Our packing hall moves strapped cartons by hand, and the heavier ones now need two people. We want a pillar-mounted balancing lifter, guided by hand, with which one operator can pick up, carry and set down a carton as if it weighed almost nothing.

1. Load: cartons up to 50 kg, about 530 mm long, 190 mm high and 340 to 390 mm wide. They stand flat, with 120 mm free on each long side. Their straps and top flaps can't carry weight.
2. Reach: any working radius from 800 to 2,500 mm, over at least 300 degrees round the pillar.
3. Lift: a stroke of 1,200 mm that takes cartons from the floor, with powered raising at about 120 mm/s.
4. Effort: no more than 50 N by hand to start a load moving sideways.
5. Supply: dry compressed air at 0.6 MPa, from a 10 mm hose overhead. There is no electrical supply at these stations.
6. Safety: letting go of the controls, or losing the air, must leave the carton held up and secure. If a carton slips out, the empty tool may jump by 200 mm at most.
7. Headroom: the overhead arm must pass above racking 2,800 mm high, and everything must stay below roof beams at 4,100 mm.
8. Floor: it stands on a concrete floor within 600 x 600 mm, with no ties to roof or walls. The floors aren't quite level.
9. Duty: about one lift a minute over two shifts, indoors, in cardboard dust.
10. Service: the parts that carry the load must be open to inspection without taking the arm down.
11. Quantity: 60 a year. This is a middle-priced product. Cost matters, but not ahead of easy handling.

**Design reasoning**

### What 50 kg at 2.75 m means

I allow 41 kg for the hanging tool, so the lift carries 91 kg, or 893 N. The arm can stretch to 2.75 m. With about 34 kg of outer arm near 1.55 m and 50 kg of inner arm near 0.75 m, the tilting moment is then 9.81 × (91 × 2.75 + 34 × 1.55 + 50 × 0.75), about 3.3 kN m. It runs down through the slew bearings and pillar to the floor anchors. These masses are estimates.

### Two links instead of a boom and trolley

A fixed boom would need 1,700 mm of clean rail for its trolley, in cardboard dust, with a hose trailing along it. Two links on vertical pivots need only sealed bearings, and the air can pass through the pivots. Links of 1,500 and 1,250 mm reach 2,750 mm stretched, and folded by 150 degrees they come in to 752 mm. An outer link of 1,000 mm would save about 8% of tilting moment, but it would fold only to 807 mm, and at 2,500 mm the arm would be stretched straight, where an inward pull can't bend the elbow.

The inner link is S355 box, 100 x 100 x 5. Where its root plate ends it sees about 3.0 kN m, or some 53 MPa. The outer link is 50 x 100 x 3 box on edge, at about 50 MPa beside the elbow.

### Getting 1,200 mm of lift under the beams

An upright cylinder with 1,200 mm of stroke is about 1,300 mm long. Standing on an arm that is already above 2,800 mm, it passes 4,100. So the cylinder lies behind the elbow and lifts by rope.

Pulling the rope directly, it would reach 1.6 m behind the elbow. I let it pull a moving sheave instead: 630 mm of stroke gives 1,260 mm of lift, and the barrel ends 925 mm behind the elbow. The price is double the force. A stroke of 600 mm would be too short, since a carton stands on the floor with 19 mm of lift left: it would rise by only 1,181 mm.

- Bore 63 with a 25 mm rod gives 0.6 × 2,626 / 2 = 788 N in the rope, which is too little.
- Bore 100 gives 0.6 × 7,363 / 2 = 2,209 N. The full load then needs only 0.24 MPa, which leaves pressure in hand for the regulator.

The 80 mm sheaves are 16 rope diameters for a 5 mm rope. They are 88 mm over their rims and run inside the link's 94 mm. Acetal sliders guide the yoke. At full stroke its sheave stops 258 mm short of the rope's dead end.

### Pivots that turn freely but don't drift

Each pivot has two tapered roller bearings back to back, preloaded by a locknut. At the slew they sit 130 mm apart, so each carries about 3,340 / 0.13 = 26 kN, against a static rating above 100 kN. The 60 mm spindle, in 42CrMo4, sees about 160 MPa. The elbow's bearings are smaller: 893 × 1.25 = 1,116 N m over 100 mm gives 11 kN.

Under load, pillar and link lean the elbow's axis by roughly 0.006 rad, so the outer link wants to swing with about 7 N m. A spring-loaded phenolic pad on each spindle gives about 12 N m of drag at the elbow and 16 at the slew.

The slew leaves 10 degrees unused, where the supply hose comes down. Its stop is a steel striker between two polyurethane blocks, because the long jib arrives with energy that a bare pin would take as a blow.

### Pillar and uneven floor

The pillar is 165 mm pipe with a 5.4 mm wall. Its section modulus of 105 cm³ puts the plain pipe at 32 MPa. It stands on a 500 mm floor plate with six M16 anchors. Jack screws set it plumb, and the foot bolts clamp through shims.

### Holding the carton by its sides

Straps and weak flaps rule out suction on top, and forks can't get under a carton that stands flat. Two rubber-faced jaws squeeze the sides. One is fixed, and a 63 mm cylinder pulls the other along two 25 mm rods.

At the set 0.45 MPa the piston gives 1,261 N. After friction in the bushes I expect about 950 N at the pads. Two faces then hold 490 N down to a friction coefficient of 490 / 1,900 = 0.26. The lift may start at 0.4 MPa and can pull 570 N, which needs 0.34.

The jaws are bent channels 535 mm long. A tall post carries them, so the swivel and coiled hose stay well above the carton. The lifting eye moves along the top member in 40 mm steps to level the tool.

### Air that balances, air that holds

A piloted regulator feeds the lift cylinder at one of two set pressures, for an empty or a loaded tool, and slightly higher to raise a load. Two brakes stay on unless the enable button is held. A blocking valve traps the air that holds the load up. A spring-applied 5 kN rod lock stops the tool from rising, even against the cylinder's full 4,418 N.

The enable button sits on one handlebar, and grip, down and release on the other, so both hands are occupied. A reservoir and a check valve keep the jaws shut when the main fails.

The 10 mm main hose runs up inside the pillar and through the slew spindle, and takes the slew as twist over some 2.3 m. The elbow spindle is itself an air passage with a rotary fitting. Coiled tubes go down to the tool.

### Making sixty a year

Sixty sets don't pay for casting patterns. Most plates are laser-cut, tubes sawn, hubs and spindles turned, and sheet parts bent. Frames are welded first. The faces that set an axis are machined afterwards, since welding would pull them out of true. The cylinder mount, jaw carrier and tip cheeks are aluminium plate. Cylinders, rod lock, valves, bearings, rope, swivel and fittings are bought.

### Assembly and service

1. Anchor the floor plate, then set the pillar plumb.
2. Build the slew hub under the inner link.
3. Lay the rope round the yoke's sheave and slide the lift drive into the outer link from behind, rope first. Pin the rope's dead end into the tip head, lead the other end over its sheave, and slide the head in from the front. Then build the elbow hub under the link.
4. Bolt on the inner link, then the outer, and plug in the hose through the hand hole.
5. Hang the tool, level it, and set pressures and throttles.

Two 50 mm windows in the outer link let one look in at a slant, at the rope ahead of the yoke and at its dead end. Changing it means drawing out the drive and the tip head.

Each housing has an M8 plug above its upper bearing. With the plug out and the arm turned until a gap between the spindle's screws faces the hole, a 5.5 mm borescope reaches the rollers. The arm's bending enters the housing below this hole. Even if the slew bearing's 26 kN pulled only on the ring round its cup, 20 x 19 mm on either side, that would be 34 MPa, or about 100 MPa at the edge of a hole, which S355 bears easily. The elbow's ring sees less.

### Check against the brief

- **Load:** met for force, at 40% of the rope pull available. The jaws take 332 to 400 mm, and the open far jaw needs at most 100 mm beside a 340 mm carton. Just off its end the frame reaches 135 mm past that side, over the 120 free, and must be narrowed. Grip on real cartons is to be tested.
- **Reach:** met, from 752 to 2,750 mm measured at the rope. Slew is 350 degrees, met.
- **Lift:** met only if the carton hangs level. A carton stands on the floor with about 19 mm of lift left, so it rises by 1,260 - 19 = 1,241 mm. The loaded arm's sag must stay within the 41 mm to spare. At 2,500 mm, under carton, tool and the arm's own weight, I reckon 12 mm for the pillar, 9 for the inner link and 2 for the outer, 23 mm in all, which leaves 1,218 mm; what joints and rope add is to be measured. Hung 2.5 degrees nose down, as drawn, the carton's low end loses 23 more and rises only 1,195 mm, so the stroke must grow. The 120 mm/s is set by throttles and is to be tested.
- **Effort:** slew drag is 16 / 0.752 = 21 N at the shortest radius. Seals and bearings add to it, which is to be tested. For a pull straight inward, the 1,250 mm outer link keeps 0.57 m of lever at 2,500 mm and spans 1.11 m of that radius. If the pull is slightly aslant, the slew's drag adds 16 / 2.5 × 1.11 = 7 N m at the elbow, so with the arm's lean it takes up to (12 + 7 + 7) / 0.57 = 46 N. Whether seals and bearings stay within the other 4 N is to be tested. Their friction must first be worked out, and the elbow's pad eased if they need more. Beyond 2,500 mm, outside the reach asked for, the lever shrinks, and a fully stretched arm must first be pushed sideways.
- **Supply:** met: air only, and nothing needs more than the grip's 0.45 MPa.
- **Safety:** the circuit holds load and grip when the button is released or the main is lost; to be tested. But only trapped air holds against sinking: its leakage must be worked out, or the rod lock made to hold both ways. I estimate a jump of 140 mm after losing 50 kg, also to be tested.
- **Headroom:** met for the arm. Its lowest point, the slew's striker, is at 3,140 mm and the highest fitting at about 3,650. The coiled hose hangs lower, some 280 mm in from the rope, and must be kept clear of the racking.
- **Floor:** met for size, 500 mm across. Shims of 8 to 16 mm over 350 mm take out 23 mm per metre, and leave the foot bolts at least 11 mm of thread in the floor plate. Each anchor sees at most about 4 × 3,340 / (6 × 0.45) = 4.9 kN. Its hold isn't shown until the buyer gives the concrete's strength and thickness.
- **Duty:** the pivots' bearings are sealed; the life of the rope and of the open guide bushes is to be tested. The welds' fatigue at some 960 lifts a day has still to be calculated.
- **Service:** met with a borescope. The windows show parts of the rope, and through them the borescope can follow the rest. The sheaves and their pins can be drawn out with the arm in place. With a drag screw out, the borescope can see the spindle between its bearings. Shields hide the upper bearings from there, so these are seen through the plugged holes above them.
- **Cost:** not costed; this must be done before release.

These weak spots remain:

- The load pressure must be reset for each carton weight. Left at 50 kg, it drives a 20 kg carton up with 294 N, so the circuit must weigh each carton itself, at the cost of more valves. A snag or the top stop mustn't raise the pressure it has stored.
- The set-down sensor can't tell a carton of only a few kilograms from one that already stands, and could drop it. It must be set below the empty tool's own 0.11 MPa, by a margin to be tested, and opening the jaws must end the lowering, or the freed tool sinks on while release is held.
- With the eye set for light cartons, 50 kg hangs nearly 6 degrees nose down until the eye is moved, which must become possible without tools.
- The folded arm's tail sweeps out to 2.4 m overhead. The buyer must say what stands there.
- Near each end of the slew, the link leans on the supply hose. Only 300 degrees are asked for, so the stop must come sooner.
- The handlebars are level with the carton's middle. With a carton on the floor they are only 95 mm up, so the operator has to stoop. They must move up the post, but they rise about 1,240 mm with the carton, so trials have to settle a height between stooping and reaching overhead.

Open points, none of them in the model that follows:

- Release waits for the weighing circuit, set-down circuit and sensor setting, and handlebars, and for the other changes and sums named above.

design.py (build123d, millimetres) builds the pieces and their assembly, and ends with product, the parts list, where each made piece names the folder of its shop programs. Its other words: bodies: what moves as one, the first standing still; joins: how the copies of a body hold; joints: a tree, each at 0 in the pose drawn; holds_by: the pair that keeps a setting, or hand, or load; stops: copies that meet at the end of a range; couples: gears, screws, belts and cables; cables: drawn only; order: each copy with the way it comes from, and how far; show: about six seconds of the product at work; stands: false if it is held, hung or bolted down; mounted: what a wall, door or bench holds; slack: loose by nature, but captive; carries: the load of its use; yearly: how many are made in a year; spec: the ratings, loads, sizes and flows of such a product; drives: what moves each axis; tools: tool points with their payload. Part 1 of 4:

FILE: design.py
"""Pillar-mounted pneumatic rope balancer with a folding jib and a carton clamp: 50 kg, radius 800 to 2500, lift 1200."""

import math
from types import SimpleNamespace

from build123d import *


# ---------------------------------------------------------------- axes and pose
INNER_LENGTH, OUTER_LENGTH = 1500, 1250
SLEW_RANGE, ELBOW_RANGE, LIFT_RANGE = 350, 300, 1260
SLEW_POSE, ELBOW_POSE, TOOL_POSE, TOOL_TILT = 55.3, -118.5, -12, -2.5
LOWERED = 220  # rope paid out from the top of the lift; a carton stands on the floor before the piston meets its cover
ROPE_DROP = 950  # tip sheave's axis to the swivel's pin
DEAD_ANGLE = 295  # the slew's unused 10 degrees lie where the supply hose comes down
PILLAR_TURN = -21
PAYLOAD, AIR_MPA, LIFT_SPEED = 50, 0.6, 120

# ---------------------------------------------------------------- threads: major diameter, pitch
G18, G14, G38, G12 = (9.73, 0.907), (13.16, 1.337), (16.66, 1.337), (20.96, 1.814)  # ISO 228 pipe threads
PITCH, FINE = {3: 0.5, 4: 0.7, 5: 0.8, 6: 1, 8: 1.25, 10: 1.5, 12: 1.75, 16: 2}, 1.5  # ISO 261; the piston rods have the fine pitch
WASHER_8 = (16, 8.4, 1.6)  # ISO 7089
CLEAR = {3: 3.4, 4: 4.5, 5: 5.5, 6: 6.6, 8: 9, 10: 11, 12: 13.5, 16: 18}  # ISO 273 medium
COUNTERBORE = {4: (8, 4.5), 12: (20, 13)}
COUNTERSINK = {5: 11.2, 8: 17.92}  # ISO 10642 heads
DOWEL_D, DOWEL_L, SLIP, REAM_STOCK = 8, 24, 0.25, 0.25
LEAD_IN = 1
FACING = 2  # stock on the plates that set an axis; they are faced after welding
PIPE_DRILL, PIPE_DEPTH = 11.8, 10  # of a G1/4 port

# ---------------------------------------------------------------- pillar
PLATE_T = 20
FLOOR_D, ANCHOR_CIRCLE = 500, 450
GROUT_HOLE = 250
FOOT_D, FOOT_CIRCLE, FOOT_GAP = 400, 350, 8
FOOT_DRAIN = 150
FOOT_BOLTS, BOLT_START, JACK_START, WASHER_T = 6, 15, 45, 3
SHIM_L, SHIM_W = 40, 50  # the jack screws set the pillar plumb, and the bolts clamp through shims
PILLAR_D, HEAD_Z = 165, 2960
PILLAR_WALL = 5.4  # EN 10255 heavy series
RIBS, RIB_T = 4, 8
GUSSET_W, GUSSET_H, GUSSET_TOE, GUSSET_TIP = 100, 280, 20, 8
RIB_W, RIB_H, RIB_TOE = 40, 62, 8
WELD_NOTCH = 10  # clears the pipe's fillet weld
FLANGE_D, FLANGE_CIRCLE, FLANGE_SCREWS, FLANGE_START, FLANGE_DOWEL = 250, 215, 8, 22.5, 45
FOOT_Z = PLATE_T + FOOT_GAP
PILLAR_Z = FOOT_Z + PLATE_T
PILLAR_L = HEAD_Z - PILLAR_Z
INLET_Z, INLET_ANGLE, GROMMET_D = 940, -80, 20
FILTER_R, FILTER_Z, FILTER_W = 135, 985, 53
NECK_D, NECK_Z = 42, 40
BRACKET_W, BRACKET_T, BRACKET_H, BRACKET_SCREWS, BRACKET_NOSE, CORNER_R = 56, 3, 52, (24, 42), 30, 8
PILLAR_TIES = ((1165, -52), (2885, -68))  # height, and the side on which the hose lies

# ---------------------------------------------------------------- slew and elbow hubs
HUB_GAP, SPIGOT_H = 5, 5
SHIELD_T = 0.3  # the bearings are packed for life; shields keep their grease off the drag pad and out of the hose's way
SLEW = SimpleNamespace(
    od=150, height=160, step=140, bore=100, shaft=60, way=25, collar=70, spigot=40,
    cup=110, width=23.75, cone_w=22, cup_w=19, span=106.5,  # ISO 355 bearing 30212
    head=110, head_h=18, collar_h=12, screw=10, screws=8, circle=88, start=22.5,
    seal=130, seal_w=12,  # DIN 3760 seal 110 x 130 x 12
    pitch=2, nut=80, nut_h=11, washer=86, washer_t=1.5, key=8,  # DIN 981 KM12, DIN 5406 MB12
    drag_turn=170)
ELBOW = SimpleNamespace(
    od=115, height=135, step=100, bore=76, shaft=45, way=19.1, collar=54, spigot=30,
    cup=85, width=20.75, cone_w=19, cup_w=16, span=79,  # ISO 355 bearing 30209
    head=90, head_h=15, collar_h=10, screw=8, screws=6, circle=70, start=0,
    seal=105, seal_w=10,  # DIN 3760 seal 90 x 105 x 10
    pitch=1.5, nut=65, nut_h=10, washer=69, washer_t=1.25, key=6,  # DIN 981 KM9, DIN 5406 MB9
    drag_turn=35)
for hub in (SLEW, ELBOW):  # heights from the link's underside, on which the spindle is screwed
    hub.upper = -hub.head_h - hub.collar_h - hub.width
    hub.lower = hub.upper - hub.span
    hub.middle = (hub.upper + hub.lower) / 2
    hub.back = hub.lower - hub.width
    hub.washer_z = hub.back - SHIELD_T - hub.washer_t
    hub.end = hub.back - hub.washer_t - hub.nut_h - 3
    hub.seal_floor = -hub.head_h - 1
    hub.flange = -HUB_GAP - hub.height
    hub.bottom = hub.flange - PLATE_T - SPIGOT_H
    hub.flat = hub.od / 2 - 4
    hub.peep = (hub.upper + hub.cup_w + hub.seal_floor) / 2  # a plugged hole between cup and seal, for a borescope
PEEP_D, PEEP_SINK = 8, 1
SPIGOT_PLAY, HOUSING_PLAY, WELD_PLAY, WAIST = 0.06, 0.3, 0.4, 1
CUP_PRESS, CONE_PRESS = 0.04, 0.03  # ISO 286 P7 and n6; the lower cone slides, so that the locknut can set the preload
KEY_DEPTH, KEY_RUN, RELIEF_W = 2.5, 6, 4
FLAT_H = 44
DRAG_THREAD, DRAG_PITCH, DRAG_SHANK, DRAG_HEX, DRAG_HEAD = 24, 1.5, 56, 27, 10
DRAG_BORE, DRAG_DEPTH, DRAG_GAP = 16.25, 36, 3
DRAG_RELIEF, DRAG_ROOT = 3, DRAG_THREAD - 1.5 * DRAG_PITCH
PAD_D, PAD_L = DRAG_BORE - 0.15, 20
SPRING_OD, SPRING_ID, SPRING_FREE = 16, 8.2, 21.5  # ten nested pairs of DIN 2093 A16: 1.9 kN as fitted, a drag of 16 N m at the slew and 12 at the elbow
SPRING_FITTED = DRAG_DEPTH + DRAG_GAP - PAD_L
PEG = SimpleNamespace(d=16, length=40, thread=12, thread_l=18, head=24, head_h=11, key=8)  # ISO 7379 shoulder screw, the elbow's stop
PEG_IN, SHOULDER_PLAY = 10, 0.04
PEG_OUT = PEG.length - PEG_IN
BUFFER_D, BUFFER_L = 28, PEG_OUT - 0.5
ELBOW_PEG_R, ELBOW_STOP_R = 74, 82
# The slew's stop is a striker that slides across the root plate between two polyurethane blocks. With its tip at 1 m/s the jib brings 10 J:
# one block gives 7 under 3 kN, and the striker's shank sees 155 MPa
STRIKER_W, STRIKER_H, STRIKER_D, STRIKER_FILLET, STRIKER_TRAVEL = 35, 22, 16, 2, 10
CUSHION_W, CUSHION_H, CUSHION_L, CUSHION_SQUEEZE = 24, STRIKER_H, 35, 0.5
POCKET_W, POCKET_H, POCKET_L, POCKET_R = STRIKER_W + 0.5, STRIKER_H + 0.3, STRIKER_W + 2 * (CUSHION_L - CUSHION_SQUEEZE), 5.5
KEEPER_L, KEEPER_T, KEEPER_GAP, KEEPER_SCREWS, KEEPER_THREAD = 80, 6, 0.5, (56, 60), 14
STRIKER_OUT = KEEPER_T + HUB_GAP + PLATE_T
STOP_TONGUE, STOP_ROOT, STOP_TIP, STOP_OVER, STOP_BED = 8.5, 60, 16, 12, 17
STRIKER_R = (STOP_TONGUE + STRIKER_D) / 2 / math.sin(math.radians(180 - SLEW_RANGE / 2))
ROTARY_THREAD, ROTARY_BODY = 15, 12  # the elbow's spindle is itself the air passage, with a rotary fitting in its end

# ---------------------------------------------------------------- inner link
INNER_W, INNER_R = 100, 10
INNER_WALL = 5
INNER_TAIL, INNER_NOSE, CAP_T = 77, 87, 3
ROOT_W, ROOT_T, ROOT_BACK, ROOT_FRONT, ROOT_THREAD = 120, 35, 80, 180, 21
HOSE_HOLE = 50  # also the hand holes at both joints
SEAT_L, SEAT_W, SEAT_R = 190, 130, 20
SEAT_SCREWS, SEAT_DOWEL, SEAT_WAY, SEAT_RECESS = (140, 64), 75, 80, 7
SEAT_RELIEF = 16  # holes in the link under the seat's threads, into which drill and tap run out
ROOT_Z = HEAD_Z + 2 * PLATE_T - SLEW.flange
SEAT_Z = ROOT_T + INNER_W
ELBOW_Z = SEAT_Z + 2 * PLATE_T - ELBOW.flange

# ---------------------------------------------------------------- outer link
OUTER_W, OUTER_H, OUTER_R = 50, 100, 6
OUTER_WALL = 3
OUTER_TAIL, OUTER_NOSE = 90, 25
SADDLE_R, SADDLE_T, SADDLE_THREAD = 47, 24, 17
SADDLE_WAY, SADDLE_DRILL, SADDLE_FLAT, SPOT_FACE = 18, 8, 45, 22  # the air leaves the spindle through the saddle's far side
O_RING, O_CORD, O_GROOVE_W, O_GROOVE_H = 38, 2, 3, 1.5  # ISO 3601, between spindle and saddle
FLANGE_W, FLANGE_H, FLANGE_T, FLANGE_R = 140, 160, 12, 8
FLANGE_UP = 8  # the flange's middle over the link's: its foot ends 2 above the saddle's face, so that the face mill passes under it
MOUNT_T, MOUNT_SCREWS, MOUNT_DOWEL = 20, (108, 64), 32
LOCK_L, PILOT_H = 65, 3  # the rod lock is the barrel's first length
ROPE_HOLE = 30
WINDOW_D, WINDOW_XS = 50, (480, 1080)  # in the far wall, to inspect the rope at the yoke's sheave and at its dead end
LIFT = SimpleNamespace(bore=100, od=110, rod=25, stroke=LIFT_RANGE // 2, cover=32, piston=44, out=222, thread=20, thread_l=43,
                       screw=12, square=60, deep=22, pilot=50, port=G12, port_at=18)  # round-body cylinder
CLAMP = SimpleNamespace(bore=63, od=72, rod=20, stroke=75, cover=30, piston=30, out=127, thread=16, thread_l=32,
                        screw=8, square=38, deep=17, pilot=0, port=G14, port_at=15)
for cylinder in (LIFT, CLAMP):
    cylinder.length = 2 * cylinder.cover + cylinder.piston + cylinder.stroke
    cylinder.pull = round(AIR_MPA * math.pi / 4 * (cylinder.bore**2 - cylinder.rod**2))
CYLINDER_X = -OUTER_TAIL - FLANGE_T - MOUNT_T - LOCK_L
ROPE_D = 5
SHEAVE_PITCH, SHEAVE_D, SHEAVE_W, GROOVE_R, GROOVE_FLARE = 80, 88, 15.5, 2.75, 20
GROOVE_CENTRE = (SHEAVE_PITCH - ROPE_D) / 2 + GROOVE_R
PIN_D, PIN_PLAY, BALL_OD, BALL_W, BALL_RING, SHEAVE_BORE = 15, 0.02, 28, 7, 19.2, 25  # ISO 15 bearing 6902
BALL_SEAT = BALL_OD - 0.02  # ISO 286 N7; each outer ring also lies against the land between them
SPACER_D, SPACER_BORE, SPACER_T, FORK_GAP = 19, 15.1, SHEAVE_W - 2 * BALL_W, 20
YOKE_W, YOKE_H, YOKE_BACK, YOKE_FRONT, YOKE_THROAT, YOKE_THREAD = 32, 40, 100, 35, 55, 28
SLIDER_L, SLIDER_H, SLIDER_T, SLIDER_SCREWS, SLIDER_CHAMFER = 80, 92, 5, 48, 2
SLIDER_SINK, YOKE_PIN_L = COUNTERSINK[5] + 1, YOKE_W - 0.2  # the screw heads lie 0.5 under the sliding face
SHEAVE_X = CYLINDER_X + LIFT.out + LIFT.thread_l - YOKE_THREAD + YOKE_BACK + LOWERED / 2
TIP_X = OUTER_LENGTH - SHEAVE_PITCH / 2
TIP_SCREWS = (96, 50)
CHEEK_BACK, CHEEK_H, CHEEK_T, CHEEK_THREAD, TIP_PIN_L = 80, 86, 12, 10, 42
CAP_W, CAP_H, CAP_L, CAP_R, CAP_ROUND, CAP_SEAT = 54, 104, 22, 9, 6, 8
CAP_SCREWS = FORK_GAP + CHEEK_T
GUIDE_X, GUIDE_W, GUIDE_T, GUIDE_SCREWS, ROPE_SLOT = 1030, 38, 5, (1042, 1132, 1222), 12
ANCHOR_BACK, ANCHOR_DROP, ANCHOR_PIN, ANCHOR_PIN_L, EYE_T = 68, 30, 8, 40, 6  # the rope's dead end, pinned between the cheeks
ANCHOR_D, ANCHOR_BORE, ANCHOR_H = 16, 8.5, 6.5
TAPPED_L, TAPPED_W, TAPPED_T, TAPPED_PITCH = 44, 28, 8, 24  # pads that are welded on where a tube's wall is too thin for a thread
MANIFOLD_X, MANIFOLD_W, MANIFOLD_H, MANIFOLD_PORTS, MANIFOLD_DROP, PORT_DEPTH = 980, 40, 34, 20, 14, 9
MANIFOLD_DRILL, PORT_OVER = 8.8, 5
SPLITTER_X, SPLITTER_H = 110, 24
RELAY_X, RELAY_Z, RELAY_W, RELAY_SCREWS, RELAY_PAD_T = 215, 15, 54, 38, 10  # on the far side
# The port block lies on the lift cylinder's rod port, and three valves are screwed straight into it
PORT_BLOCK_W, PORT_BLOCK_H, PORT_BLOCK_L, PORT_XS = 32, 30, 100, (30, -30)
GALLERY_L = PORT_BLOCK_L / 2 + PORT_XS[0] + 10
BANJO_HOLE, BANJO_SEAL_D, BANJO_SEAL_T = 21.5, 28.6, 2.5  # bonded seal G1/2
RELAY_HOLES = [(s * RELAY_SCREWS / 2, s * RELAY_SCREWS / 2) for s in (-1, 1)]
TAPPED_HOLES = [(s * TAPPED_PITCH / 2, 0) for s in (-1, 1)]

# ---------------------------------------------------------------- hanger; heights from the middle of the eye
RING_OD, RING_ID, RING_SEAT = 54, 30, 26  # DIN 580 M12
JAW_PIN = SimpleNamespace(d=10, length=25, thread=8, thread_l=13, head=16, head_h=7, key=5)  # ISO 7379: the eye rocks on its plain shank
LUG_L, LUG_TOP, LUG_H, LUG_SHOULDER, LUG_T, LUG_PITCH, LUG_THREAD = 68, 32, 32, 16, 25, 40, 16
LUG_HOLES, LUG_ACCESS = 6, 14  # the eye is moved along them until the load hangs level; its screws go in from below
TUBE_W, TUBE_R = 40, 4
TUBE_WALL = 2
TOP_BACK, TOP_FRONT, POST_X, POST_L = 108, 272, 52, 1285
TOP_Z = -RING_SEAT - LUG_H - TUBE_W / 2
KNEE_W, KNEE_H, KNEE_TOE, KNEE_T = 34, 42, 16, 10
UNION_X, UNION_YS, UNION_Z, UNION_HOLE, UNION_PLATE_T, UNION_EDGE = -40, (-42, -18), -138, 14, 3, 14
BOX_D, BOX_W, BOX_H, BOX_Z = 105, 170, 175, -242
BOX_T, BOX_LIP, BOX_PADS, COVER_SCREWS = 1.5, 20, (-45, 45), (120, 152)
BOX_EXIT, BOX_GROMMET = (0, 45), 32
POST_TIES = (-500, -960, -1105, -1275)
# The valves in the box as (across, up) from its middle, each on two screws one above the other
VALVES = {"supply": (-64, 54), "up": (-30, 54), "monitor": (28, 54), "load": (63, 50),
          "bias": (-64, 0), "selector": (-30, 0), "interlock": (28, 0), "empty": (63, 0),
          "proof": (-64, -54), "clamp": (-30, -54), "shuttle": (28, -54), "grip": (63, -50)}
REGULATORS = ("load", "empty", "grip")
INLETS = {"supply": 8, "up": 8, "monitor": 4, "interlock": 4, "shuttle": 4}  # the tube of a port that goes through the back of the box
VALVE_W, VALVE_H, VALVE_T, REGULATOR_W, VALVE_SCREWS, INLET_HOLE = 30, 48, 30, 35, 26, 15
KNOB_NECK, KNOB_SLOT, KNOB_OUT, KNOB_D, KNOB_L = 20, 22, 30, 28, 25  # the regulators' knobs stand out of the cover's far side
TANK_D, TANK_L, TANK_Z, TANK_FOOT, TANK_PITCH = 40, 330, -645, 3, 19  # the reservoir, behind the post
TANK_PADS = [s * (TANK_L + TAPPED_L) / 2 for s in (1, -1)]
HALT_Z, HALT_W, HALT_H, MUSHROOM_D = -1185, 26, 34, 30  # the stop valve, behind the post, with its mushroom toward the operator

# ---------------------------------------------------------------- gripper
FRAME_FRONT, FRAME_BACK, FRAME_H, END_T = -20, 180, 150, 10
HOOD_T, HOOD_RETURN = 3, 70
GRIP_SPAN, PAD_SQUEEZE = 350, 0.5
CARTON_L, CARTON_W, CARTON_H, CARTON_X, STRAP_W, STRAP_XS = 530, GRIP_SPAN + 2 * PAD_SQUEEZE, 190, -290, 16, (-185, 145)
JAW_FRONT, JAW_BACK, JAW_H, JAW_FLANGE = -405, 130, 120, 35
JAW_T, JAW_BEND = 6, 10
JAW_SCREWS_X, JAW_SCREWS, ROD_CLEAR = 20, 50, 27
GRIP_L, GRIP_H, GRIP_T, GRIP_X = 190, 85, 5, -305  # rubber pads, abreast of the carton's middle
JAW_Y = GRIP_SPAN / 2 + GRIP_T
JAW_OPEN, FINGER_GAP = 50, 25  # the rest of the cylinder's stroke squeezes the carton, or closes on a narrower one
FAR_Y = JAW_Y + JAW_FLANGE + JAW_OPEN + FINGER_GAP
FRAME_L = FAR_Y + END_T + JAW_Y
FRAME_Y = FRAME_L / 2 - JAW_Y
HOOD_L = FRAME_L - 2 * END_T
ROD_X, ROD_PITCH = 102, 72
ROD_D, ROD_SEAT, ROD_THREAD = 25, 3, 18
ROD_L = FRAME_L - END_T + ROD_SEAT
BUSH_D, BUSH_L, BUSH_OVER, BUSH_PLAY = 28, 30, 0.06, 0.06  # ISO 3547 wrapped bush
BLOCK_W, BLOCK_H, BLOCK_L, BLOCK_WAY, BLOCK_SCREWS, BLOCK_THREAD = 40, 110, 180, 26, (24, 22), 18
CARRIER_T, CARRIER_BACK, NUT_POCKET = 20, 130, (40, 11)
# A tongue on the carrier trips the jaw valve, inside the hood, when the jaw has shut 18 past the carton's width; the piston ends the stroke before the plunger bottoms
TONGUE_X, TONGUE_H, PLUNGER_GAP, PLUNGER_OUT, PLUNGER_TRAVEL = 170, 24, 15, 16, 13
JAW_VALVE_W, JAW_VALVE_H, JAW_VALVE_L, JAW_VALVE_AXIS = 26, 34, 45, 15
JAW_VALVE_Y = JAW_Y - CARRIER_T - PLUNGER_GAP - PLUNGER_OUT
COUPLING_D, COUPLING_HOLE, COUPLING_HEX, COUPLING_HEAD, END_FLOAT = 20, 22, 27, 8, 0.3  # the piston rod floats 1 each way in the carrier
COUPLING_NECK = CARRIER_T - NUT_POCKET[1] + END_FLOAT
BRIDGE_W, BRIDGE_T, FOOT_T, FOOT_SCREWS = 100, 10, 10, 70
HOOD_HOLE = (140, 3)
POST_FOOT_Z = TOP_Z - TUBE_W / 2 - POST_L
GRIP_Z = POST_FOOT_Z - FOOT_T - BRIDGE_T - FRAME_H / 2
BAR_D, BAR_L, BAR_PITCH = 26.9, 320, 380
BAR_WALL = 2.6
ROSE_D, ROSE_T, ROSE_HUB, ROSE_H, ROSE_BORE, ROSE_CIRCLE, ROSE_PIN, ROSE_PIN_Z = 75, 8, 40, 22, 26, 58, 5, 15
BAR_END = ROSE_BORE - 0.04
BUTTON_X = 185  # ahead of the thumbs, with 115 of bar free for each hand
BUTTON_SCREWS, BUTTON_TRAVEL = 26, 3
CLINCH_HOLE = {4: 5.4, 6: 8.7}

# ---------------------------------------------------------------- modelling aids
UP = (Align.CENTER, Align.CENTER, Align.MIN)
DOWN = (Align.CENTER, Align.CENTER, Align.MAX)
CUT = Mode.SUBTRACT


def on(point, z=(0, 0, 1), x=None):
    """A place with its z axis, and if it matters its x axis, along the given ways."""
    return Location(Plane(origin=point, x_dir=x, z_dir=z))


def polar(radius, angle, z=0):
    return (radius * math.cos(math.radians(angle)), radius * math.sin(math.radians(angle)), z)


def ring_of(circle, count, start=0):
    return [polar(circle / 2, start + 360 * k / count)[:2] for k in range(count)]


def grid_of(dx, dy, x=0, y=0):
    return [(x + i * dx / 2, y + j * dy / 2) for i in (-1, 1) for j in (-1, 1)]


def chamfered(points):
    """A contour of (radius, z) in which a third number breaks that corner."""
    out = []
    for k, (r, z, *size) in enumerate(points):
        for other in (points[k - 1], points[(k + 1) % len(points)]) if size else ():
            length = math.dist((r, z), other[:2])
            out.append((r + (other[0] - r) * size[0] / length, z + (other[1] - z) * size[0] / length))
        out += [] if size else [(r, z)]
    return out


def half_section(points):
    with BuildSketch(Plane.XZ) as section:
        Polygon(*chamfered(points), align=None)
    return section.sketch


def hexagon(across, z=0):
    with BuildSketch(Plane.XY.offset(z)) as section:
        RegularPolygon(across / 2, 6, major_radius=False)
    return section.sketch


def box_section(w, h, wall, r, x):
    with BuildSketch(Plane.YZ.offset(x)) as section:
        RectangleRounded(w, h, r)
        RectangleRounded(w - 2 * wall, h - 2 * wall, r - wall, mode=CUT)
    return section.sketch


def folded(points, t, plane, radius=None):
    """The section of a sheet that is bent at each inner point of its middle line; the inside radius is one thickness unless given."""
    with BuildSketch(plane) as section:
        with BuildLine():
            middle = FilletPolyline(*points, radius=(radius or t) + t / 2)
            offset(middle, t / 2, kind=Kind.ARC)
        make_face()
        for end, before in ((points[0], points[1]), (points[-1], points[-2])):
            with Locations(Location(end, math.degrees(math.atan2(end[1] - before[1], end[0] - before[0])))):
                Rectangle(t, 2 * t, align=(Align.MIN, Align.CENTER), mode=CUT)
    return section.sketch


def channel(*half):
    """The middle line of a symmetric section, from the points of its right half."""
    return [*half, *[(-x, y) for x, y in half[::-1]]]


def bore(place, d, depth):
    """A flat-bottomed hole against the z axis of a place."""
    with Locations(place):
        Cylinder(d / 2, depth, align=DOWN, mode=CUT)


def tapped(place, d, depth):
    """A blind thread, with the tap drill's run-out below it."""
    core = d - PITCH[d]
    with Locations(place):
        Cylinder(d / 2, depth, align=DOWN, mode=CUT)
        Cylinder(core / 2, depth + 3 * PITCH[d], align=DOWN, mode=CUT)


def reamed(place, d, depth, blind=False):
    """A hole for a pin, with its lead-in, against the z axis of a place."""
    with Locations(place):
        Cylinder(d / 2, depth, align=DOWN, mode=CUT)
        if blind:
            Cylinder((d - REAM_STOCK) / 2, depth + 1, align=DOWN, mode=CUT)
        Cone(d / 2, (d + LEAD_IN) / 2, LEAD_IN / 2, align=DOWN, mode=CUT)


def piped(place):
    """A G1/4 port against the z axis of a place."""
    bore(place, G14[0], PIPE_DEPTH)
    bore(place, PIPE_DRILL, PIPE_DEPTH + PORT_OVER)


def below(x, y):
    """A place on the underside of a plate, looking out of it."""
    return on((x, y, 0), (0, 0, -1))


def round_edges(part, radius):
    return part.edges().filter_by(GeomType.CIRCLE).filter_by(lambda e: abs(e.radius - radius) < 1e-3)


# ---------------------------------------------------------------- pillar
HUB_DOWEL = polar(FLANGE_CIRCLE / 2, FLANGE_DOWEL)[:2]


def make_floor_plate():
    with BuildPart() as p:
        Cylinder(FLOOR_D / 2, PLATE_T, align=UP)
        Hole(GROUT_HOLE / 2)
        with PolarLocations(ANCHOR_CIRCLE / 2, FOOT_BOLTS, JACK_START):
            Hole(CLEAR[16] / 2)
        with PolarLocations(FOOT_CIRCLE / 2, FOOT_BOLTS, BOLT_START):
            Hole(16 / 2)
    return p.part


def make_foot_flange():
    with BuildPart() as p:
        Cylinder(FOOT_D / 2, PLATE_T, align=UP)
        Hole(FOOT_DRAIN / 2)
        with PolarLocations(FOOT_CIRCLE / 2, FOOT_BOLTS, BOLT_START):
            Hole(CLEAR[16] / 2)
        with PolarLocations(FOOT_CIRCLE / 2, FOOT_BOLTS, JACK_START):
            Hole(12 / 2)
    return p.part


def make_pillar_tube():
    with BuildPart() as p:
        Cylinder(PILLAR_D / 2, PILLAR_L, align=UP)
        Hole(PILLAR_D / 2 - PILLAR_WALL)
        bore(on(polar(PILLAR_D / 2, INLET_ANGLE, INLET_Z - PILLAR_Z), polar(1, INLET_ANGLE)), GROMMET_D, 2 * PILLAR_WALL)
        for z in BRACKET_SCREWS:
            bore(on((PILLAR_D / 2, 0, FILTER_Z + NECK_Z + z - PILLAR_Z), (1, 0, 0)), 6, 2 * PILLAR_WALL)
    return p.part


def rib(w, h, toe):
    with BuildPart() as p:
        with BuildSketch():
            Polygon((WELD_NOTCH, 0), (w, 0), (w, toe), (GUSSET_TIP, h), (0, h), (0, WELD_NOTCH), align=None)
        extrude(amount=RIB_T)
    return p.part


def make_gusset():
    return rib(GUSSET_W, GUSSET_H, GUSSET_TOE)


def make_head_rib():
    return rib(RIB_W, RIB_H, RIB_TOE)


def make_head_flange():
    with BuildPart() as p:
        Cylinder(FLANGE_D / 2, PLATE_T, align=UP)
        Hole(SLEW.step / 2)
        chamfer(round_edges(p, SLEW.step / 2).sort_by(Axis.Z)[-1], LEAD_IN)
        with PolarLocations(FLANGE_CIRCLE / 2, FLANGE_SCREWS, FLANGE_START):
            Hole(CLEAR[12] / 2)
        reamed(Pos(*HUB_DOWEL, PLATE_T), DOWEL_D, PLATE_T)
    return p.part


BRACKET_REACH = FILTER_R - PILLAR_D / 2
BRACKET_FOLD = [(BRACKET_T / 2, BRACKET_H), (BRACKET_T / 2, BRACKET_T / 2), (BRACKET_REACH + BRACKET_NOSE, BRACKET_T / 2)]


def make_filter_bracket():
    with BuildPart() as p:
        extrude(folded(BRACKET_FOLD, BRACKET_T, Plane.XZ), BRACKET_W / 2, both=True)
        fillet(p.edges().filter_by(Axis.Z).group_by(Axis.X)[-1] + p.edges().filter_by(Axis.X).group_by(Axis.Z)[-1], CORNER_R)
        with Locations((BRACKET_REACH, 0)):
            Hole((NECK_D + 0.5) / 2)
        for z in BRACKET_SCREWS:
            bore(on((BRACKET_T, 0, z), (1, 0, 0)), CLEAR[6], BRACKET_T)
    return p.part


# ---------------------------------------------------------------- hubs
def housing_outside(hub):
    spigot = (hub.step - HOUSING_PLAY) / 2
    return [(hub.od / 2, -HUB_GAP, LEAD_IN), (hub.od / 2, hub.flange), (spigot, hub.flange), (spigot, hub.bottom, LEAD_IN)]


def housing_inside(hub, stock=0):
    """From the spigot up to the seal; stock is what the lathe leaves in the bearing seats."""
    seat, shoulder = (hub.cup - CUP_PRESS) / 2 - stock, hub.upper - SHIELD_T
    return [(seat, hub.bottom, LEAD_IN), (seat, hub.lower), (hub.bore / 2, hub.lower), (hub.bore / 2, shoulder), (seat, shoulder),
            (seat, hub.seal_floor, LEAD_IN), (hub.seal / 2, hub.seal_floor), (hub.seal / 2, -HUB_GAP, LEAD_IN)]


def housing(hub):
    with BuildPart() as p:
        revolve(half_section(housing_outside(hub) + housing_inside(hub)), Axis.Z)
        with Locations((hub.flat, 0, hub.middle)):  # seat of the lock nut
            Box(hub.od, hub.od, FLAT_H, align=(Align.MIN, Align.CENTER, Align.CENTER), mode=CUT)
        bore(on((hub.flat, 0, hub.middle), (1, 0, 0)), DRAG_THREAD, hub.flat)
        bore(on((hub.od / 2, 0, hub.peep), (1, 0, 0)), PEEP_D, hub.od / 2)
    return p.part


def make_slew_housing():
    return housing(SLEW)


def make_elbow_boss():
    return housing(ELBOW)


def spindle_outside(hub, stock=0):
    """From the spigot down to the thread; stock is what the lathe leaves on seal land and bearing seats."""
    seat, waist, collar = hub.shaft / 2 + stock, (hub.shaft - WAIST) / 2, -hub.head_h - hub.collar_h
    root, spigot = hub.shaft / 2 - hub.pitch * 0.75, (hub.spigot - SPIGOT_PLAY) / 2
    return [(spigot, SPIGOT_H, LEAD_IN), (spigot, 0), (hub.head / 2 + stock, 0, LEAD_IN / 2), (hub.head / 2 + stock, -hub.head_h, LEAD_IN), (hub.collar / 2, -hub.head_h),
            (hub.collar / 2, collar), (seat + CONE_PRESS / 2, collar), (seat + CONE_PRESS / 2, hub.upper), (waist, hub.upper - 3), (waist, hub.lower + 3), (seat, hub.lower),
            (seat, hub.back + RELIEF_W), (root, hub.back + RELIEF_W), (root, hub.back), (hub.shaft / 2, hub.back), (hub.shaft / 2, hub.end, hub.pitch)]


def spindle(hub):
    with BuildPart() as p:
        revolve(half_section(spindle_outside(hub) + [(hub.way / 2, hub.end, LEAD_IN), (hub.way / 2, SPIGOT_H, LEAD_IN)]), Axis.Z)
        with PolarLocations(hub.circle / 2, hub.screws, hub.start):
            Hole(CLEAR[hub.screw] / 2)
        with BuildSketch(Plane.YZ.offset(hub.shaft / 2 - KEY_DEPTH)):  # slot for the tab washer
            with Locations((0, hub.end)):
                SlotOverall(2 * (hub.back - hub.end + KEY_RUN), hub.key, rotation=90)
        extrude(amount=KEY_DEPTH, mode=CUT)
    return p.part


def make_slew_spindle():
    return spindle(SLEW)


def make_elbow_spindle():
    with BuildPart() as p:
        add(spindle(ELBOW))
        bore(Pos(0, 0, ELBOW.end) * Rot(180, 0, 0), G12[0], ROTARY_THREAD)
    return p.part


def make_slew_flange():
    with BuildPart() as p:
        Cylinder(FLANGE_D / 2, PLATE_T, align=UP)
        Hole((SLEW.step + WELD_PLAY) / 2)
        with PolarLocations(FLANGE_CIRCLE / 2, FLANGE_SCREWS, FLANGE_START):
            Hole(12 / 2)
        reamed(below(*HUB_DOWEL), DOWEL_D, PLATE_T)
    return p.part


def make_slew_stop():
    """The striker beds in a pocket on either side of the tongue."""
    side = [(SLEW.od / 2 - 10, STOP_ROOT / 2), (SLEW.od / 2 + 5, STOP_ROOT / 2), (STRIKER_R + STOP_OVER, STOP_TIP / 2)]
    bed_x = polar(STRIKER_R, 180 - SLEW_RANGE / 2)[0]
    with BuildPart() as p:
        with BuildSketch():
            Polygon(*[(x, -y) for x, y in side], *side[::-1], align=None)
            Circle(SLEW.od / 2, mode=CUT)
            with Locations(*[(bed_x, s * (STOP_TONGUE + STOP_BED) / 2) for s in (-1, 1)]):
                Circle(STOP_BED / 2, mode=CUT)
        extrude(amount=PLATE_T)
    return p.part


def make_striker():
    """Its head lies on z = 0, on the keeper."""
    with BuildPart() as p:
        Box(STRIKER_W, STRIKER_W, STRIKER_H, align=UP)
        Cylinder(STRIKER_D / 2, STRIKER_OUT, align=DOWN)
        tip, root = round_edges(p, STRIKER_D / 2).sort_by(Axis.Z)
        fillet(root, STRIKER_FILLET)
        chamfer(tip, LEAD_IN)
    return p.part


def make_slew_cushion():
    with BuildPart() as p:
        Box(CUSHION_W, CUSHION_L, CUSHION_H, align=UP)
    return p.part


KEEPER_HOLES = grid_of(*KEEPER_SCREWS, STRIKER_R)


def make_striker_keeper():
    """It lies flush in the root plate's rebate, and its slot ends the striker's travel."""
    with BuildPart() as p:
        with BuildSketch():
            with Locations((ROOT_FRONT, 0)):
                Rectangle(KEEPER_L, ROOT_W, align=(Align.MAX, Align.CENTER))
            with Locations((STRIKER_R, 0)):
                SlotCenterToCenter(2 * STRIKER_TRAVEL, STRIKER_D + 2 * STRIKER_FILLET + 1, rotation=90, mode=CUT)
        extrude(amount=KEEPER_T)
        with Locations(*KEEPER_HOLES):
            Hole(CLEAR[6] / 2)
    return p.part


def make_elbow_stop():
    half = 180 - ELBOW_RANGE / 2
    apex = BUFFER_D / 2 / math.sin(math.radians(half))
    far, side, _ = polar(ELBOW.od, half)
    with BuildPart() as p:
        with BuildSketch():
            Polygon((apex, 0), (apex + far, -side), (apex + far, side), align=None)
            Circle(ELBOW_STOP_R, mode=Mode.INTERSECT)
            Circle(ELBOW.od / 2, mode=CUT)
        extrude(amount=PLATE_T)
    return p.part


def make_stop_buffer():
    with BuildPart() as p:
        Cylinder(BUFFER_D / 2, BUFFER_L, align=UP)
        Hole(PEG.d / 2)
    return p.part


def make_drag_screw():
    with BuildPart() as p:
        revolve(half_section([(0, 0), (DRAG_ROOT / 2, 0), (DRAG_ROOT / 2, -DRAG_RELIEF), (DRAG_THREAD / 2, -DRAG_RELIEF), (DRAG_THREAD / 2, -DRAG_SHANK, DRAG_PITCH),
                              (0, -DRAG_SHANK)]), Axis.Z)
        extrude(hexagon(DRAG_HEX), DRAG_HEAD)
        bore(on((0, 0, -DRAG_SHANK), (0, 0, -1)), DRAG_BORE, DRAG_DEPTH)
    return p.part


def make_drag_pad():
    with BuildPart() as p:
        Cylinder(PAD_D / 2, PAD_L, align=UP)
        chamfer(p.edges().filter_by(GeomType.CIRCLE), LEAD_IN / 2)
    return p.part


def make_drag_spring():
    """The stack of disc springs as one sleeve of its fitted length."""
    with BuildPart() as p:
        Cylinder(SPRING_OD / 2, SPRING_FITTED, align=UP)
        Hole(SPRING_ID / 2)
    return p.part


# ---------------------------------------------------------------- inner link
def make_root_plate():
    with BuildPart() as p:
        with Locations((-ROOT_BACK, 0)):
            Box(ROOT_BACK + ROOT_FRONT, ROOT_W, ROOT_T, align=(Align.MIN, Align.CENTER, Align.MIN))
        Hole(SLEW.spigot / 2)
        chamfer(round_edges(p, SLEW.spigot / 2).sort_by(Axis.Z)[0], LEAD_IN)
        for x, y in ring_of(SLEW.circle, SLEW.screws, SLEW.start):
            tapped(below(x, y), SLEW.screw, ROOT_THREAD)
        with Locations((ROOT_FRONT, 0)):  # the keeper's rebate
            Box(KEEPER_L + KEEPER_GAP, ROOT_W, KEEPER_T, align=(Align.MAX, Align.CENTER, Align.MIN), mode=CUT)
        with BuildSketch(Plane.XY.offset(KEEPER_T)):  # the pocket for striker and cushions
            with Locations((STRIKER_R, 0)):
                RectangleRounded(POCKET_W, POCKET_L, POCKET_R)
        extrude(amount=POCKET_H, mode=CUT)
        chamfer(p.faces().filter_by(Plane.XY).group_by(Axis.Z)[1][0].inner_wires()[0].edges(), LEAD_IN)
        for x, y in KEEPER_HOLES:
            tapped(Pos(0, 0, KEEPER_T) * below(x, y), 6, KEEPER_THREAD)
    return p.part


def make_inner_link():
    with BuildPart() as p:
        extrude(box_section(INNER_W, INNER_W, INNER_WALL, INNER_R, -INNER_TAIL), INNER_TAIL + INNER_LENGTH + INNER_NOSE)
        Hole(HOSE_HOLE / 2)
        bore(Pos(INNER_LENGTH, 0, INNER_W / 2), HOSE_HOLE, INNER_W / 2)
        for x, y in grid_of(*SEAT_SCREWS, INNER_LENGTH):
            bore(Pos(x, y, INNER_W / 2), SEAT_RELIEF, INNER_WALL)
        bore(on((INNER_LENGTH, INNER_W / 2, 0), (0, 1, 0)), HOSE_HOLE, INNER_W / 2)
    return p.part


def make_link_cap():
    with BuildPart() as p:
        with BuildSketch():
            RectangleRounded(INNER_W, INNER_W, INNER_R)
        extrude(amount=CAP_T)
    return p.part


def make_elbow_seat():
    with BuildPart() as p:
        with BuildSketch():
            RectangleRounded(SEAT_L, SEAT_W, SEAT_R)
        extrude(amount=PLATE_T)
        Hole(SEAT_WAY / 2)
        bore(Pos(0, 0, PLATE_T), ELBOW.step, SEAT_RECESS)
        chamfer(round_edges(p, ELBOW.step / 2).sort_by(Axis.Z)[-1], LEAD_IN)
        with GridLocations(*SEAT_SCREWS, 2, 2):
            Hole(12 / 2)
        reamed(Pos(SEAT_DOWEL, 0, PLATE_T), DOWEL_D, DOWEL_L / 2, blind=True)
    return p.part


def make_elbow_flange():
    with BuildPart() as p:
        with BuildSketch():
            RectangleRounded(SEAT_L, SEAT_W, SEAT_R)
        extrude(amount=PLATE_T)
        Hole((ELBOW.step + WELD_PLAY) / 2)
        with Locations(*[(x, y, PLATE_T) for x, y in grid_of(*SEAT_SCREWS)]):
            CounterBoreHole(CLEAR[12] / 2, COUNTERBORE[12][0] / 2, COUNTERBORE[12][1])
        reamed(below(SEAT_DOWEL, 0), DOWEL_D, PLATE_T)
    return p.part


# ---------------------------------------------------------------- outer link
MOUNT_HOLES = [(i * MOUNT_SCREWS[0] / 2, FLANGE_UP + j * MOUNT_SCREWS[1]) for i in (-1, 1) for j in (-1, 0, 1)]
MOUNT_DOWELS = [(s * MOUNT_SCREWS[0] / 2, FLANGE_UP + s * MOUNT_DOWEL) for s in (-1, 1)]
LINK_END = OUTER_LENGTH + OUTER_NOSE
CHEEK_FRONT = LINK_END - TIP_X
SADDLE_PORT = on((0, SADDLE_FLAT, SADDLE_T / 2), (0, 1, 0), (1, 0, 0))
BLOCK_PORTS = [on((x, PORT_BLOCK_W / 2, PORT_BLOCK_H / 2), (0, 1, 0), (1, 0, 0)) for x in PORT_XS] + [on((-PORT_BLOCK_L / 2, 0, PORT_BLOCK_H / 2), (-1, 0, 0), (0, 0, 1))]
ANCHOR_HOLES = [(-ANCHOR_BACK, s * ANCHOR_DROP) for s in (-1, 1)]  # two, so that one cheek serves both sides


def make_outer_link():
    with BuildPart() as p:
        extrude(box_section(OUTER_W, OUTER_H, OUTER_WALL, OUTER_R, -OUTER_TAIL), OUTER_TAIL + LINK_END)
        for x, d in ((-ELBOW_PEG_R, CLEAR[PEG.thread]), (OUTER_LENGTH, ROPE_HOLE), *[(x, 3) for x in GUIDE_SCREWS]):
            bore(on((x, 0, -OUTER_H / 2), (0, 0, -1)), d, OUTER_WALL)
        with BuildSketch(Plane.XZ):
            with Locations(*grid_of(*TIP_SCREWS, TIP_X)):
                Circle(CLEAR[6] / 2)
        extrude(amount=OUTER_W, both=True, mode=CUT)
        for x in WINDOW_XS:
            bore(on((x, OUTER_W / 2, 0), (0, 1, 0)), WINDOW_D, OUTER_WALL)
    return p.part


def make_saddle():
    with BuildPart() as p:
        with BuildSketch() as plan:
            Circle(SADDLE_R)
            Rectangle(OUTER_TAIL, OUTER_W, align=(Align.MAX, Align.CENTER))
            fillet(plan.vertices().filter_by_position(Axis.X, -SADDLE_R, -1), SADDLE_T)
        extrude(amount=SADDLE_T)
        bore(below(0, 0), ELBOW.way, SADDLE_WAY)
        bore(below(0, 0), ELBOW.spigot, SPIGOT_H + 1)
        chamfer(round_edges(p, ELBOW.spigot / 2).sort_by(Axis.Z)[0], LEAD_IN)
        with BuildSketch():  # the O-ring's groove
            Circle(O_RING / 2 + O_CORD)
            Circle(O_RING / 2 + O_CORD - O_GROOVE_W, mode=CUT)
        extrude(amount=O_GROOVE_H, mode=CUT)
        bore(SADDLE_PORT * Pos(0, 0, SADDLE_R), SPOT_FACE, SADDLE_R)
        piped(SADDLE_PORT)
        bore(SADDLE_PORT, SADDLE_DRILL, SADDLE_FLAT)
        for x, y in ring_of(ELBOW.circle, ELBOW.screws, ELBOW.start):
            tapped(below(x, y), ELBOW.screw, SADDLE_THREAD)
        bore(below(-ELBOW_PEG_R, 0), PEG.thread, SADDLE_T)
        reamed(below(-ELBOW_PEG_R, 0), PEG.d, PEG_IN)
    return p.part


def make_link_flange():
    with BuildPart() as p:
        with BuildSketch():
            with Locations((0, FLANGE_UP)):
                RectangleRounded(FLANGE_W, FLANGE_H, FLANGE_R)
            RectangleRounded(OUTER_W - 2 * OUTER_WALL, OUTER_H - 2 * OUTER_WALL, OUTER_R - OUTER_WALL, mode=CUT)
        extrude(amount=FLANGE_T)
        with Locations(*MOUNT_HOLES):
            Hole(CLEAR[8] / 2)
        for x, y in MOUNT_DOWELS:
            reamed(below(x, y), DOWEL_D + SLIP, FLANGE_T)
    return p.part


def make_cylinder_mount():
    with BuildPart() as p:
        with BuildSketch():
            with Locations((0, FLANGE_UP)):
                RectangleRounded(FLANGE_W, FLANGE_H, FLANGE_R)
        extrude(amount=MOUNT_T)
        Hole(LIFT.pilot / 2)
        chamfer(round_edges(p, LIFT.pilot / 2).sort_by(Axis.Z)[0], LEAD_IN / 2)
        with Locations(*[(x, y, MOUNT_T) for x, y in grid_of(LIFT.square, LIFT.square)]):
            CounterBoreHole(CLEAR[12] / 2, COUNTERBORE[12][0] / 2, COUNTERBORE[12][1])
        with Locations(*MOUNT_HOLES):
            Hole(8 / 2)
        for x, y in MOUNT_DOWELS:
            reamed(Pos(x, y, MOUNT_T), DOWEL_D, MOUNT_T)
    return p.part


def make_port_block():
    """z = 0 lies on the seal at the cylinder's port; one gallery joins the banjo bolt to all three ports."""
    with BuildPart() as p:
        Box(PORT_BLOCK_L, PORT_BLOCK_W, PORT_BLOCK_H, align=UP)
        Hole(BANJO_HOLE / 2)
        bore(BLOCK_PORTS[-1], PIPE_DRILL, GALLERY_L)
        for place in BLOCK_PORTS:
            piped(place)
    return p.part


def make_yoke():
    with BuildPart() as p:
        with Locations((-YOKE_BACK, 0)):
            Box(YOKE_BACK + YOKE_FRONT, YOKE_W, YOKE_H, align=(Align.MIN, Align.CENTER, Align.CENTER))
        with BuildSketch():
            with Locations((YOKE_FRONT, 0)):
                SlotOverall(2 * (YOKE_THROAT + YOKE_FRONT), FORK_GAP)
        extrude(amount=YOKE_H, both=True, mode=CUT)
        chamfer(p.edges().filter_by(Axis.Z).group_by(Axis.X)[-1].sort_by(Axis.Y)[1:3], LEAD_IN)
        reamed(on((0, YOKE_W / 2, 0), (0, 1, 0)), PIN_D, YOKE_W)
        bore(on((-YOKE_BACK, 0, 0), (-1, 0, 0)), LIFT.thread, YOKE_BACK - YOKE_THROAT + FORK_GAP / 2)
        with BuildSketch(Plane.XZ):
            with GridLocations(SLIDER_SCREWS, 0, 2, 1):
                Circle(5 / 2)
        extrude(amount=YOKE_W, both=True, mode=CUT)
    return p.part


def make_slider():
    with BuildPart() as p:
        with BuildSketch():
            RectangleRounded(SLIDER_L, SLIDER_H, 5)
        extrude(amount=SLIDER_T)
        chamfer(p.edges().group_by(Axis.Z)[-1], SLIDER_CHAMFER)
        with Locations(*[(s * SLIDER_SCREWS / 2, 0, SLIDER_T) for s in (-1, 1)]):
            CounterSinkHole(CLEAR[5] / 2, SLIDER_SINK / 2, counter_sink_angle=90)
    return p.part


def make_sheave():
    half, seat = SHEAVE_W / 2, SHEAVE_W / 2 - BALL_W
    inward, across, _ = polar(GROOVE_R, 90 - GROOVE_FLARE)
    mouth = across + (SHEAVE_D / 2 - GROOVE_CENTRE + inward) * math.tan(math.radians(GROOVE_FLARE))
    with BuildPart() as p:
        revolve(half_section([(SHEAVE_D / 2, half, 0.5), (SHEAVE_D / 2, -half, 0.5), (BALL_SEAT / 2, -half, 0.5), (BALL_SEAT / 2, -seat), (SHEAVE_BORE / 2, -seat),
                              (SHEAVE_BORE / 2, seat), (BALL_SEAT / 2, seat), (BALL_SEAT / 2, half, 0.5)]), Axis.Z)
        with BuildSketch(Plane.XZ):
            with BuildLine():
                ThreePointArc((GROOVE_CENTRE - inward, across), (GROOVE_CENTRE - GROOVE_R, 0), (GROOVE_CENTRE - inward, -across))
                Polyline((GROOVE_CENTRE - inward, -across), (SHEAVE_D / 2, -mouth), (SHEAVE_D / 2, mouth), (GROOVE_CENTRE - inward, across))
            make_face()
        revolve(axis=Axis.Z, mode=CUT)
    return p.part


def pin(length):
    with BuildPart() as p:
        Cylinder((PIN_D - PIN_PLAY) / 2, length)
        chamfer(p.edges().filter_by(GeomType.CIRCLE), LEAD_IN / 2)
    return p.part


def make_yoke_pin():
    return pin(YOKE_PIN_L)


def make_tip_pin():
    return pin(TIP_PIN_L)


def spacer(outside, inside, height):
    with BuildPart() as p:
        Cylinder(outside / 2, height, align=UP)
        Hole(inside / 2)
    return p.part


def make_sheave_spacer():
    return spacer(SPACER_D, SPACER_BORE, SPACER_T)


def make_anchor_spacer():
    return spacer(ANCHOR_D, ANCHOR_BORE, ANCHOR_H)


def make_tip_cheek():
    with BuildPart() as p:
        with BuildSketch():
            with Locations((-CHEEK_BACK, 0)):
                RectangleRounded(CHEEK_BACK + CHEEK_FRONT, CHEEK_H, 6, align=(Align.MIN, Align.CENTER))
        extrude(amount=CHEEK_T)
        reamed(below(0, 0), PIN_D, CHEEK_T)
        for x, y in ANCHOR_HOLES:
            reamed(below(x, y), ANCHOR_PIN + SLIP, CHEEK_T)
        with GridLocations(*TIP_SCREWS, 2, 2):
            Hole(6 / 2)
        tapped(on((CHEEK_FRONT, 0, CHEEK_T / 2), (1, 0, 0)), 4, CHEEK_THREAD)
    return p.part


def make_tip_cap():
    with BuildPart() as p:
        with BuildSketch():
            RectangleRounded(CAP_W, CAP_H, CAP_R)
        extrude(amount=CAP_L)
        fillet(p.edges().group_by(Axis.Z)[-1], CAP_ROUND)
        with Locations(*[(s * CAP_SCREWS / 2, 0, CAP_L) for s in (-1, 1)]):
            CounterBoreHole(CLEAR[4] / 2, COUNTERBORE[4][0] / 2, CAP_L - CAP_SEAT)
    return p.part


def make_rope_guide():
    with BuildPart() as p:
        with BuildSketch():
            with Locations(((GUIDE_X + LINK_END) / 2, 0)):
                RectangleRounded(LINK_END - GUIDE_X, GUIDE_W, 5)
            with Locations((LINK_END, 0)):
                SlotCenterToCenter(2 * OUTER_NOSE, ROPE_SLOT, mode=CUT)
        extrude(amount=GUIDE_T)
        with Locations(*[(x, 0) for x in GUIDE_SCREWS]):
            Hole(CLEAR[3] / 2)
    return p.part


def make_tapped_pad():
    with BuildPart() as p:
        with BuildSketch():
            RectangleRounded(TAPPED_L, TAPPED_W, 4)
        extrude(amount=TAPPED_T)
        with Locations(*TAPPED_HOLES):
            Hole(5 / 2)
    return p.part


def make_relay_pad():
    with BuildPart() as p:
        with BuildSketch():
            RectangleRounded(RELAY_W, RELAY_W, 4)
        extrude(amount=RELAY_PAD_T)
        with Locations(*RELAY_HOLES):
            Hole(5 / 2)
    return p.part

def make_coil_manifold():
    with BuildPart() as p:
        Box(MANIFOLD_W, MANIFOLD_W, MANIFOLD_H, align=DOWN)
        for y in (-MANIFOLD_PORTS / 2, MANIFOLD_PORTS / 2):
            for port, depth in ((on((-MANIFOLD_W / 2, y, -MANIFOLD_DROP), (-1, 0, 0)), MANIFOLD_W / 2), (on((0, y, -MANIFOLD_H), (0, 0, -1)), MANIFOLD_H - MANIFOLD_DROP)):
                bore(port, G18[0], PORT_DEPTH)
                bore(port, MANIFOLD_DRILL, depth + PORT_OVER)
        with Locations(*TAPPED_HOLES):
            Hole(CLEAR[5] / 2)
    return p.part


# ---------------------------------------------------------------- hanger
LUG_PLACES = [LUG_PITCH / 2 - k * LUG_PITCH for k in range(LUG_HOLES)]
VALVE_HOLES = [(y, z + s * VALVE_SCREWS / 2) for y, z in VALVES.values() for s in (-1, 1)]
INLET_HOLES = [VALVES[name] for name in INLETS]
BOX_HOLES = [(0, y + along) for y in BOX_PADS for along, _ in TAPPED_HOLES]
KNOB_YS, KNOB_Z = [VALVES[name][1] for name in REGULATORS], BOX_T + VALVE_T / 2
BOX_INSIDE = BOX_W - 4 * BOX_T
BOX_FOLD = channel((BOX_H / 2 - BOX_LIP, BOX_D - 1.5 * BOX_T), ((BOX_H - BOX_T) / 2, BOX_D - 1.5 * BOX_T), ((BOX_H - BOX_T) / 2, BOX_T / 2))
COVER_FOLD = channel(((BOX_W - BOX_T) / 2, 0), ((BOX_W - BOX_T) / 2, BOX_D - BOX_T / 2))


def make_eye_lug():
    with BuildPart() as p:
        with BuildSketch(Plane.XZ):
            Polygon((-LUG_L / 2, 0), (LUG_L / 2, 0), (LUG_L / 2, LUG_SHOULDER), (LUG_TOP / 2, LUG_H), (-LUG_TOP / 2, LUG_H), (-LUG_L / 2, LUG_SHOULDER), align=None)
        extrude(amount=LUG_T / 2, both=True)
        Hole(12 / 2)
        for x in (-LUG_PITCH / 2, LUG_PITCH / 2):
            tapped(below(x, 0), 8, LUG_THREAD)
    return p.part


def make_top_member():
    with BuildPart() as p:
        extrude(box_section(TUBE_W, TUBE_W, TUBE_WALL, TUBE_R, -TOP_FRONT), TOP_FRONT + TOP_BACK)
        for x in LUG_PLACES:
            bore(Pos(x, 0, TUBE_W / 2), CLEAR[8], TUBE_WALL)
            bore(Pos(x, 0, 0), LUG_ACCESS, TUBE_W / 2)
    return p.part


def make_post():
    """Along x from its foot."""
    with BuildPart() as p:
        extrude(box_section(TUBE_W, TUBE_W, TUBE_WALL, TUBE_R, 0), POST_L)
    return p.part


def make_knee():
    with BuildPart() as p:
        with BuildSketch():
            Polygon((5, 0), (KNEE_W, 0), (KNEE_W, KNEE_TOE), (KNEE_TOE, KNEE_H), (0, KNEE_H), (0, 5), align=None)
        extrude(amount=KNEE_T)
    return p.part


def make_post_foot():
    with BuildPart() as p:
        with BuildSketch():
            RectangleRounded(BRIDGE_W, BRIDGE_W, 10)
        extrude(amount=FOOT_T)
        Hole(12 / 2)  # vents the post
        with GridLocations(FOOT_SCREWS, FOOT_SCREWS, 2, 2):
            Hole(CLEAR[10] / 2)
    return p.part


def make_union_plate():
    drop = TOP_Z - TUBE_W / 2 - UNION_Z
    edge = TUBE_W / 2 - TUBE_R
    with BuildPart() as p:
        with BuildSketch() as plan:
            Polygon((edge, 0), (-edge, 0), (UNION_YS[0] - UNION_EDGE, UNION_EDGE - drop), (UNION_YS[0] - UNION_EDGE, -UNION_EDGE - drop), (edge, -UNION_EDGE - drop), align=None)
            fillet(plan.vertices().filter_by_position(Axis.Y, -2 * drop, -1), 6)
        extrude(amount=UNION_PLATE_T, dir=(0, 0, 1))
        with Locations(*[(y, -drop) for y in UNION_YS]):
            Hole((UNION_HOLE + 0.4) / 2)
    return p.part


def make_valve_box():
    """Its back lies on z = 0, x runs across it and y up."""
    with BuildPart() as p:
        extrude(folded(BOX_FOLD, BOX_T, Plane.YZ), BOX_INSIDE / 2, both=True)
        for places, d in ((VALVE_HOLES, CLEAR[4]), (INLET_HOLES, INLET_HOLE), (BOX_HOLES, CLEAR[5])):
            for x, y in places:
                bore(Pos(x, y, BOX_T), d, BOX_T)
        for x, y in grid_of(*COVER_SCREWS):
            bore(Pos(x, y, BOX_D - BOX_T), CLINCH_HOLE[4], BOX_T)
        bore(on((BOX_EXIT[0], -BOX_H / 2, BOX_EXIT[1]), (0, -1, 0)), BOX_GROMMET, BOX_T)
    return p.part


def make_box_cover():
    with BuildPart() as p:
        extrude(folded(COVER_FOLD, BOX_T, Plane.XZ), BOX_H / 2, both=True)
        with GridLocations(*COVER_SCREWS, 2, 2):
            Hole(CLEAR[4] / 2)
        with BuildSketch(Plane.YZ):
            with Locations(*[(y, 0) for y in KNOB_YS]):
                SlotCenterToCenter(2 * KNOB_Z, KNOB_SLOT, rotation=90)
        extrude(amount=BOX_W / 2, mode=CUT)
    return p.part


# ---------------------------------------------------------------- gripper; plates and jaws have y up
RODS = [(ROD_X, s * ROD_PITCH / 2) for s in (-1, 1)]
JAW_HOLES = grid_of(JAW_SCREWS, JAW_SCREWS, JAW_SCREWS_X)
CLAMP_HOLES = [(JAW_SCREWS_X + x, y) for x, y in ring_of(CLAMP.square * math.sqrt(2), 4)]
BLOCK_HOLES = grid_of(*BLOCK_SCREWS, ROD_X)
BAR_YS = [FRAME_Y + s * BAR_PITCH / 2 for s in (1, -1)]  # far, near
ROSE_HOLES = [(y + a, b) for y in BAR_YS for a, b in ring_of(ROSE_CIRCLE, 4, 45)]
POST_HOLES = grid_of(FOOT_SCREWS, FOOT_SCREWS, POST_X)
JAW_VALVE_HOLES = [(JAW_VALVE_Y - JAW_VALVE_L / 2, s * VALVE_SCREWS / 2) for s in (-1, 1)]
HOOD_BACK, HOOD_TOP = FRAME_BACK - HOOD_T / 2, (FRAME_H - HOOD_T) / 2
HOOD_FOLD = [(FRAME_FRONT, HOOD_TOP), (HOOD_BACK, HOOD_TOP), (HOOD_BACK, -HOOD_TOP), (FRAME_BACK - HOOD_RETURN, -HOOD_TOP)]
JAW_FOLD = channel(((JAW_H - JAW_T) / 2, JAW_FLANGE), ((JAW_H - JAW_T) / 2, JAW_T / 2))


def end_plate_outline():
    with BuildSketch() as plan:
        with Locations((FRAME_FRONT, 0)):
            RectangleRounded(FRAME_BACK - FRAME_FRONT, FRAME_H, 2 * HOOD_T, align=(Align.MIN, Align.CENTER))
    return plan.sketch


def make_near_plate():
    """The jaw lies on its top face."""
    with BuildPart() as p:
        extrude(end_plate_outline(), END_T)
        with Locations(*JAW_HOLES):
            Hole(8 / 2)
        with Locations(*[(x, y, END_T) for x, y in CLAMP_HOLES]):
            CounterSinkHole(CLEAR[8] / 2, COUNTERSINK[8] / 2, counter_sink_angle=90)
        for x, y in RODS:
            bore(below(x, y), CLEAR[10], END_T)
            reamed(below(x, y), ROD_D, ROD_SEAT)
    return p.part


def make_far_plate():
    with BuildPart() as p:
        extrude(end_plate_outline(), END_T)
        for x, y in RODS:
            reamed(Pos(x, y, END_T), ROD_D + SLIP, END_T)
    return p.part
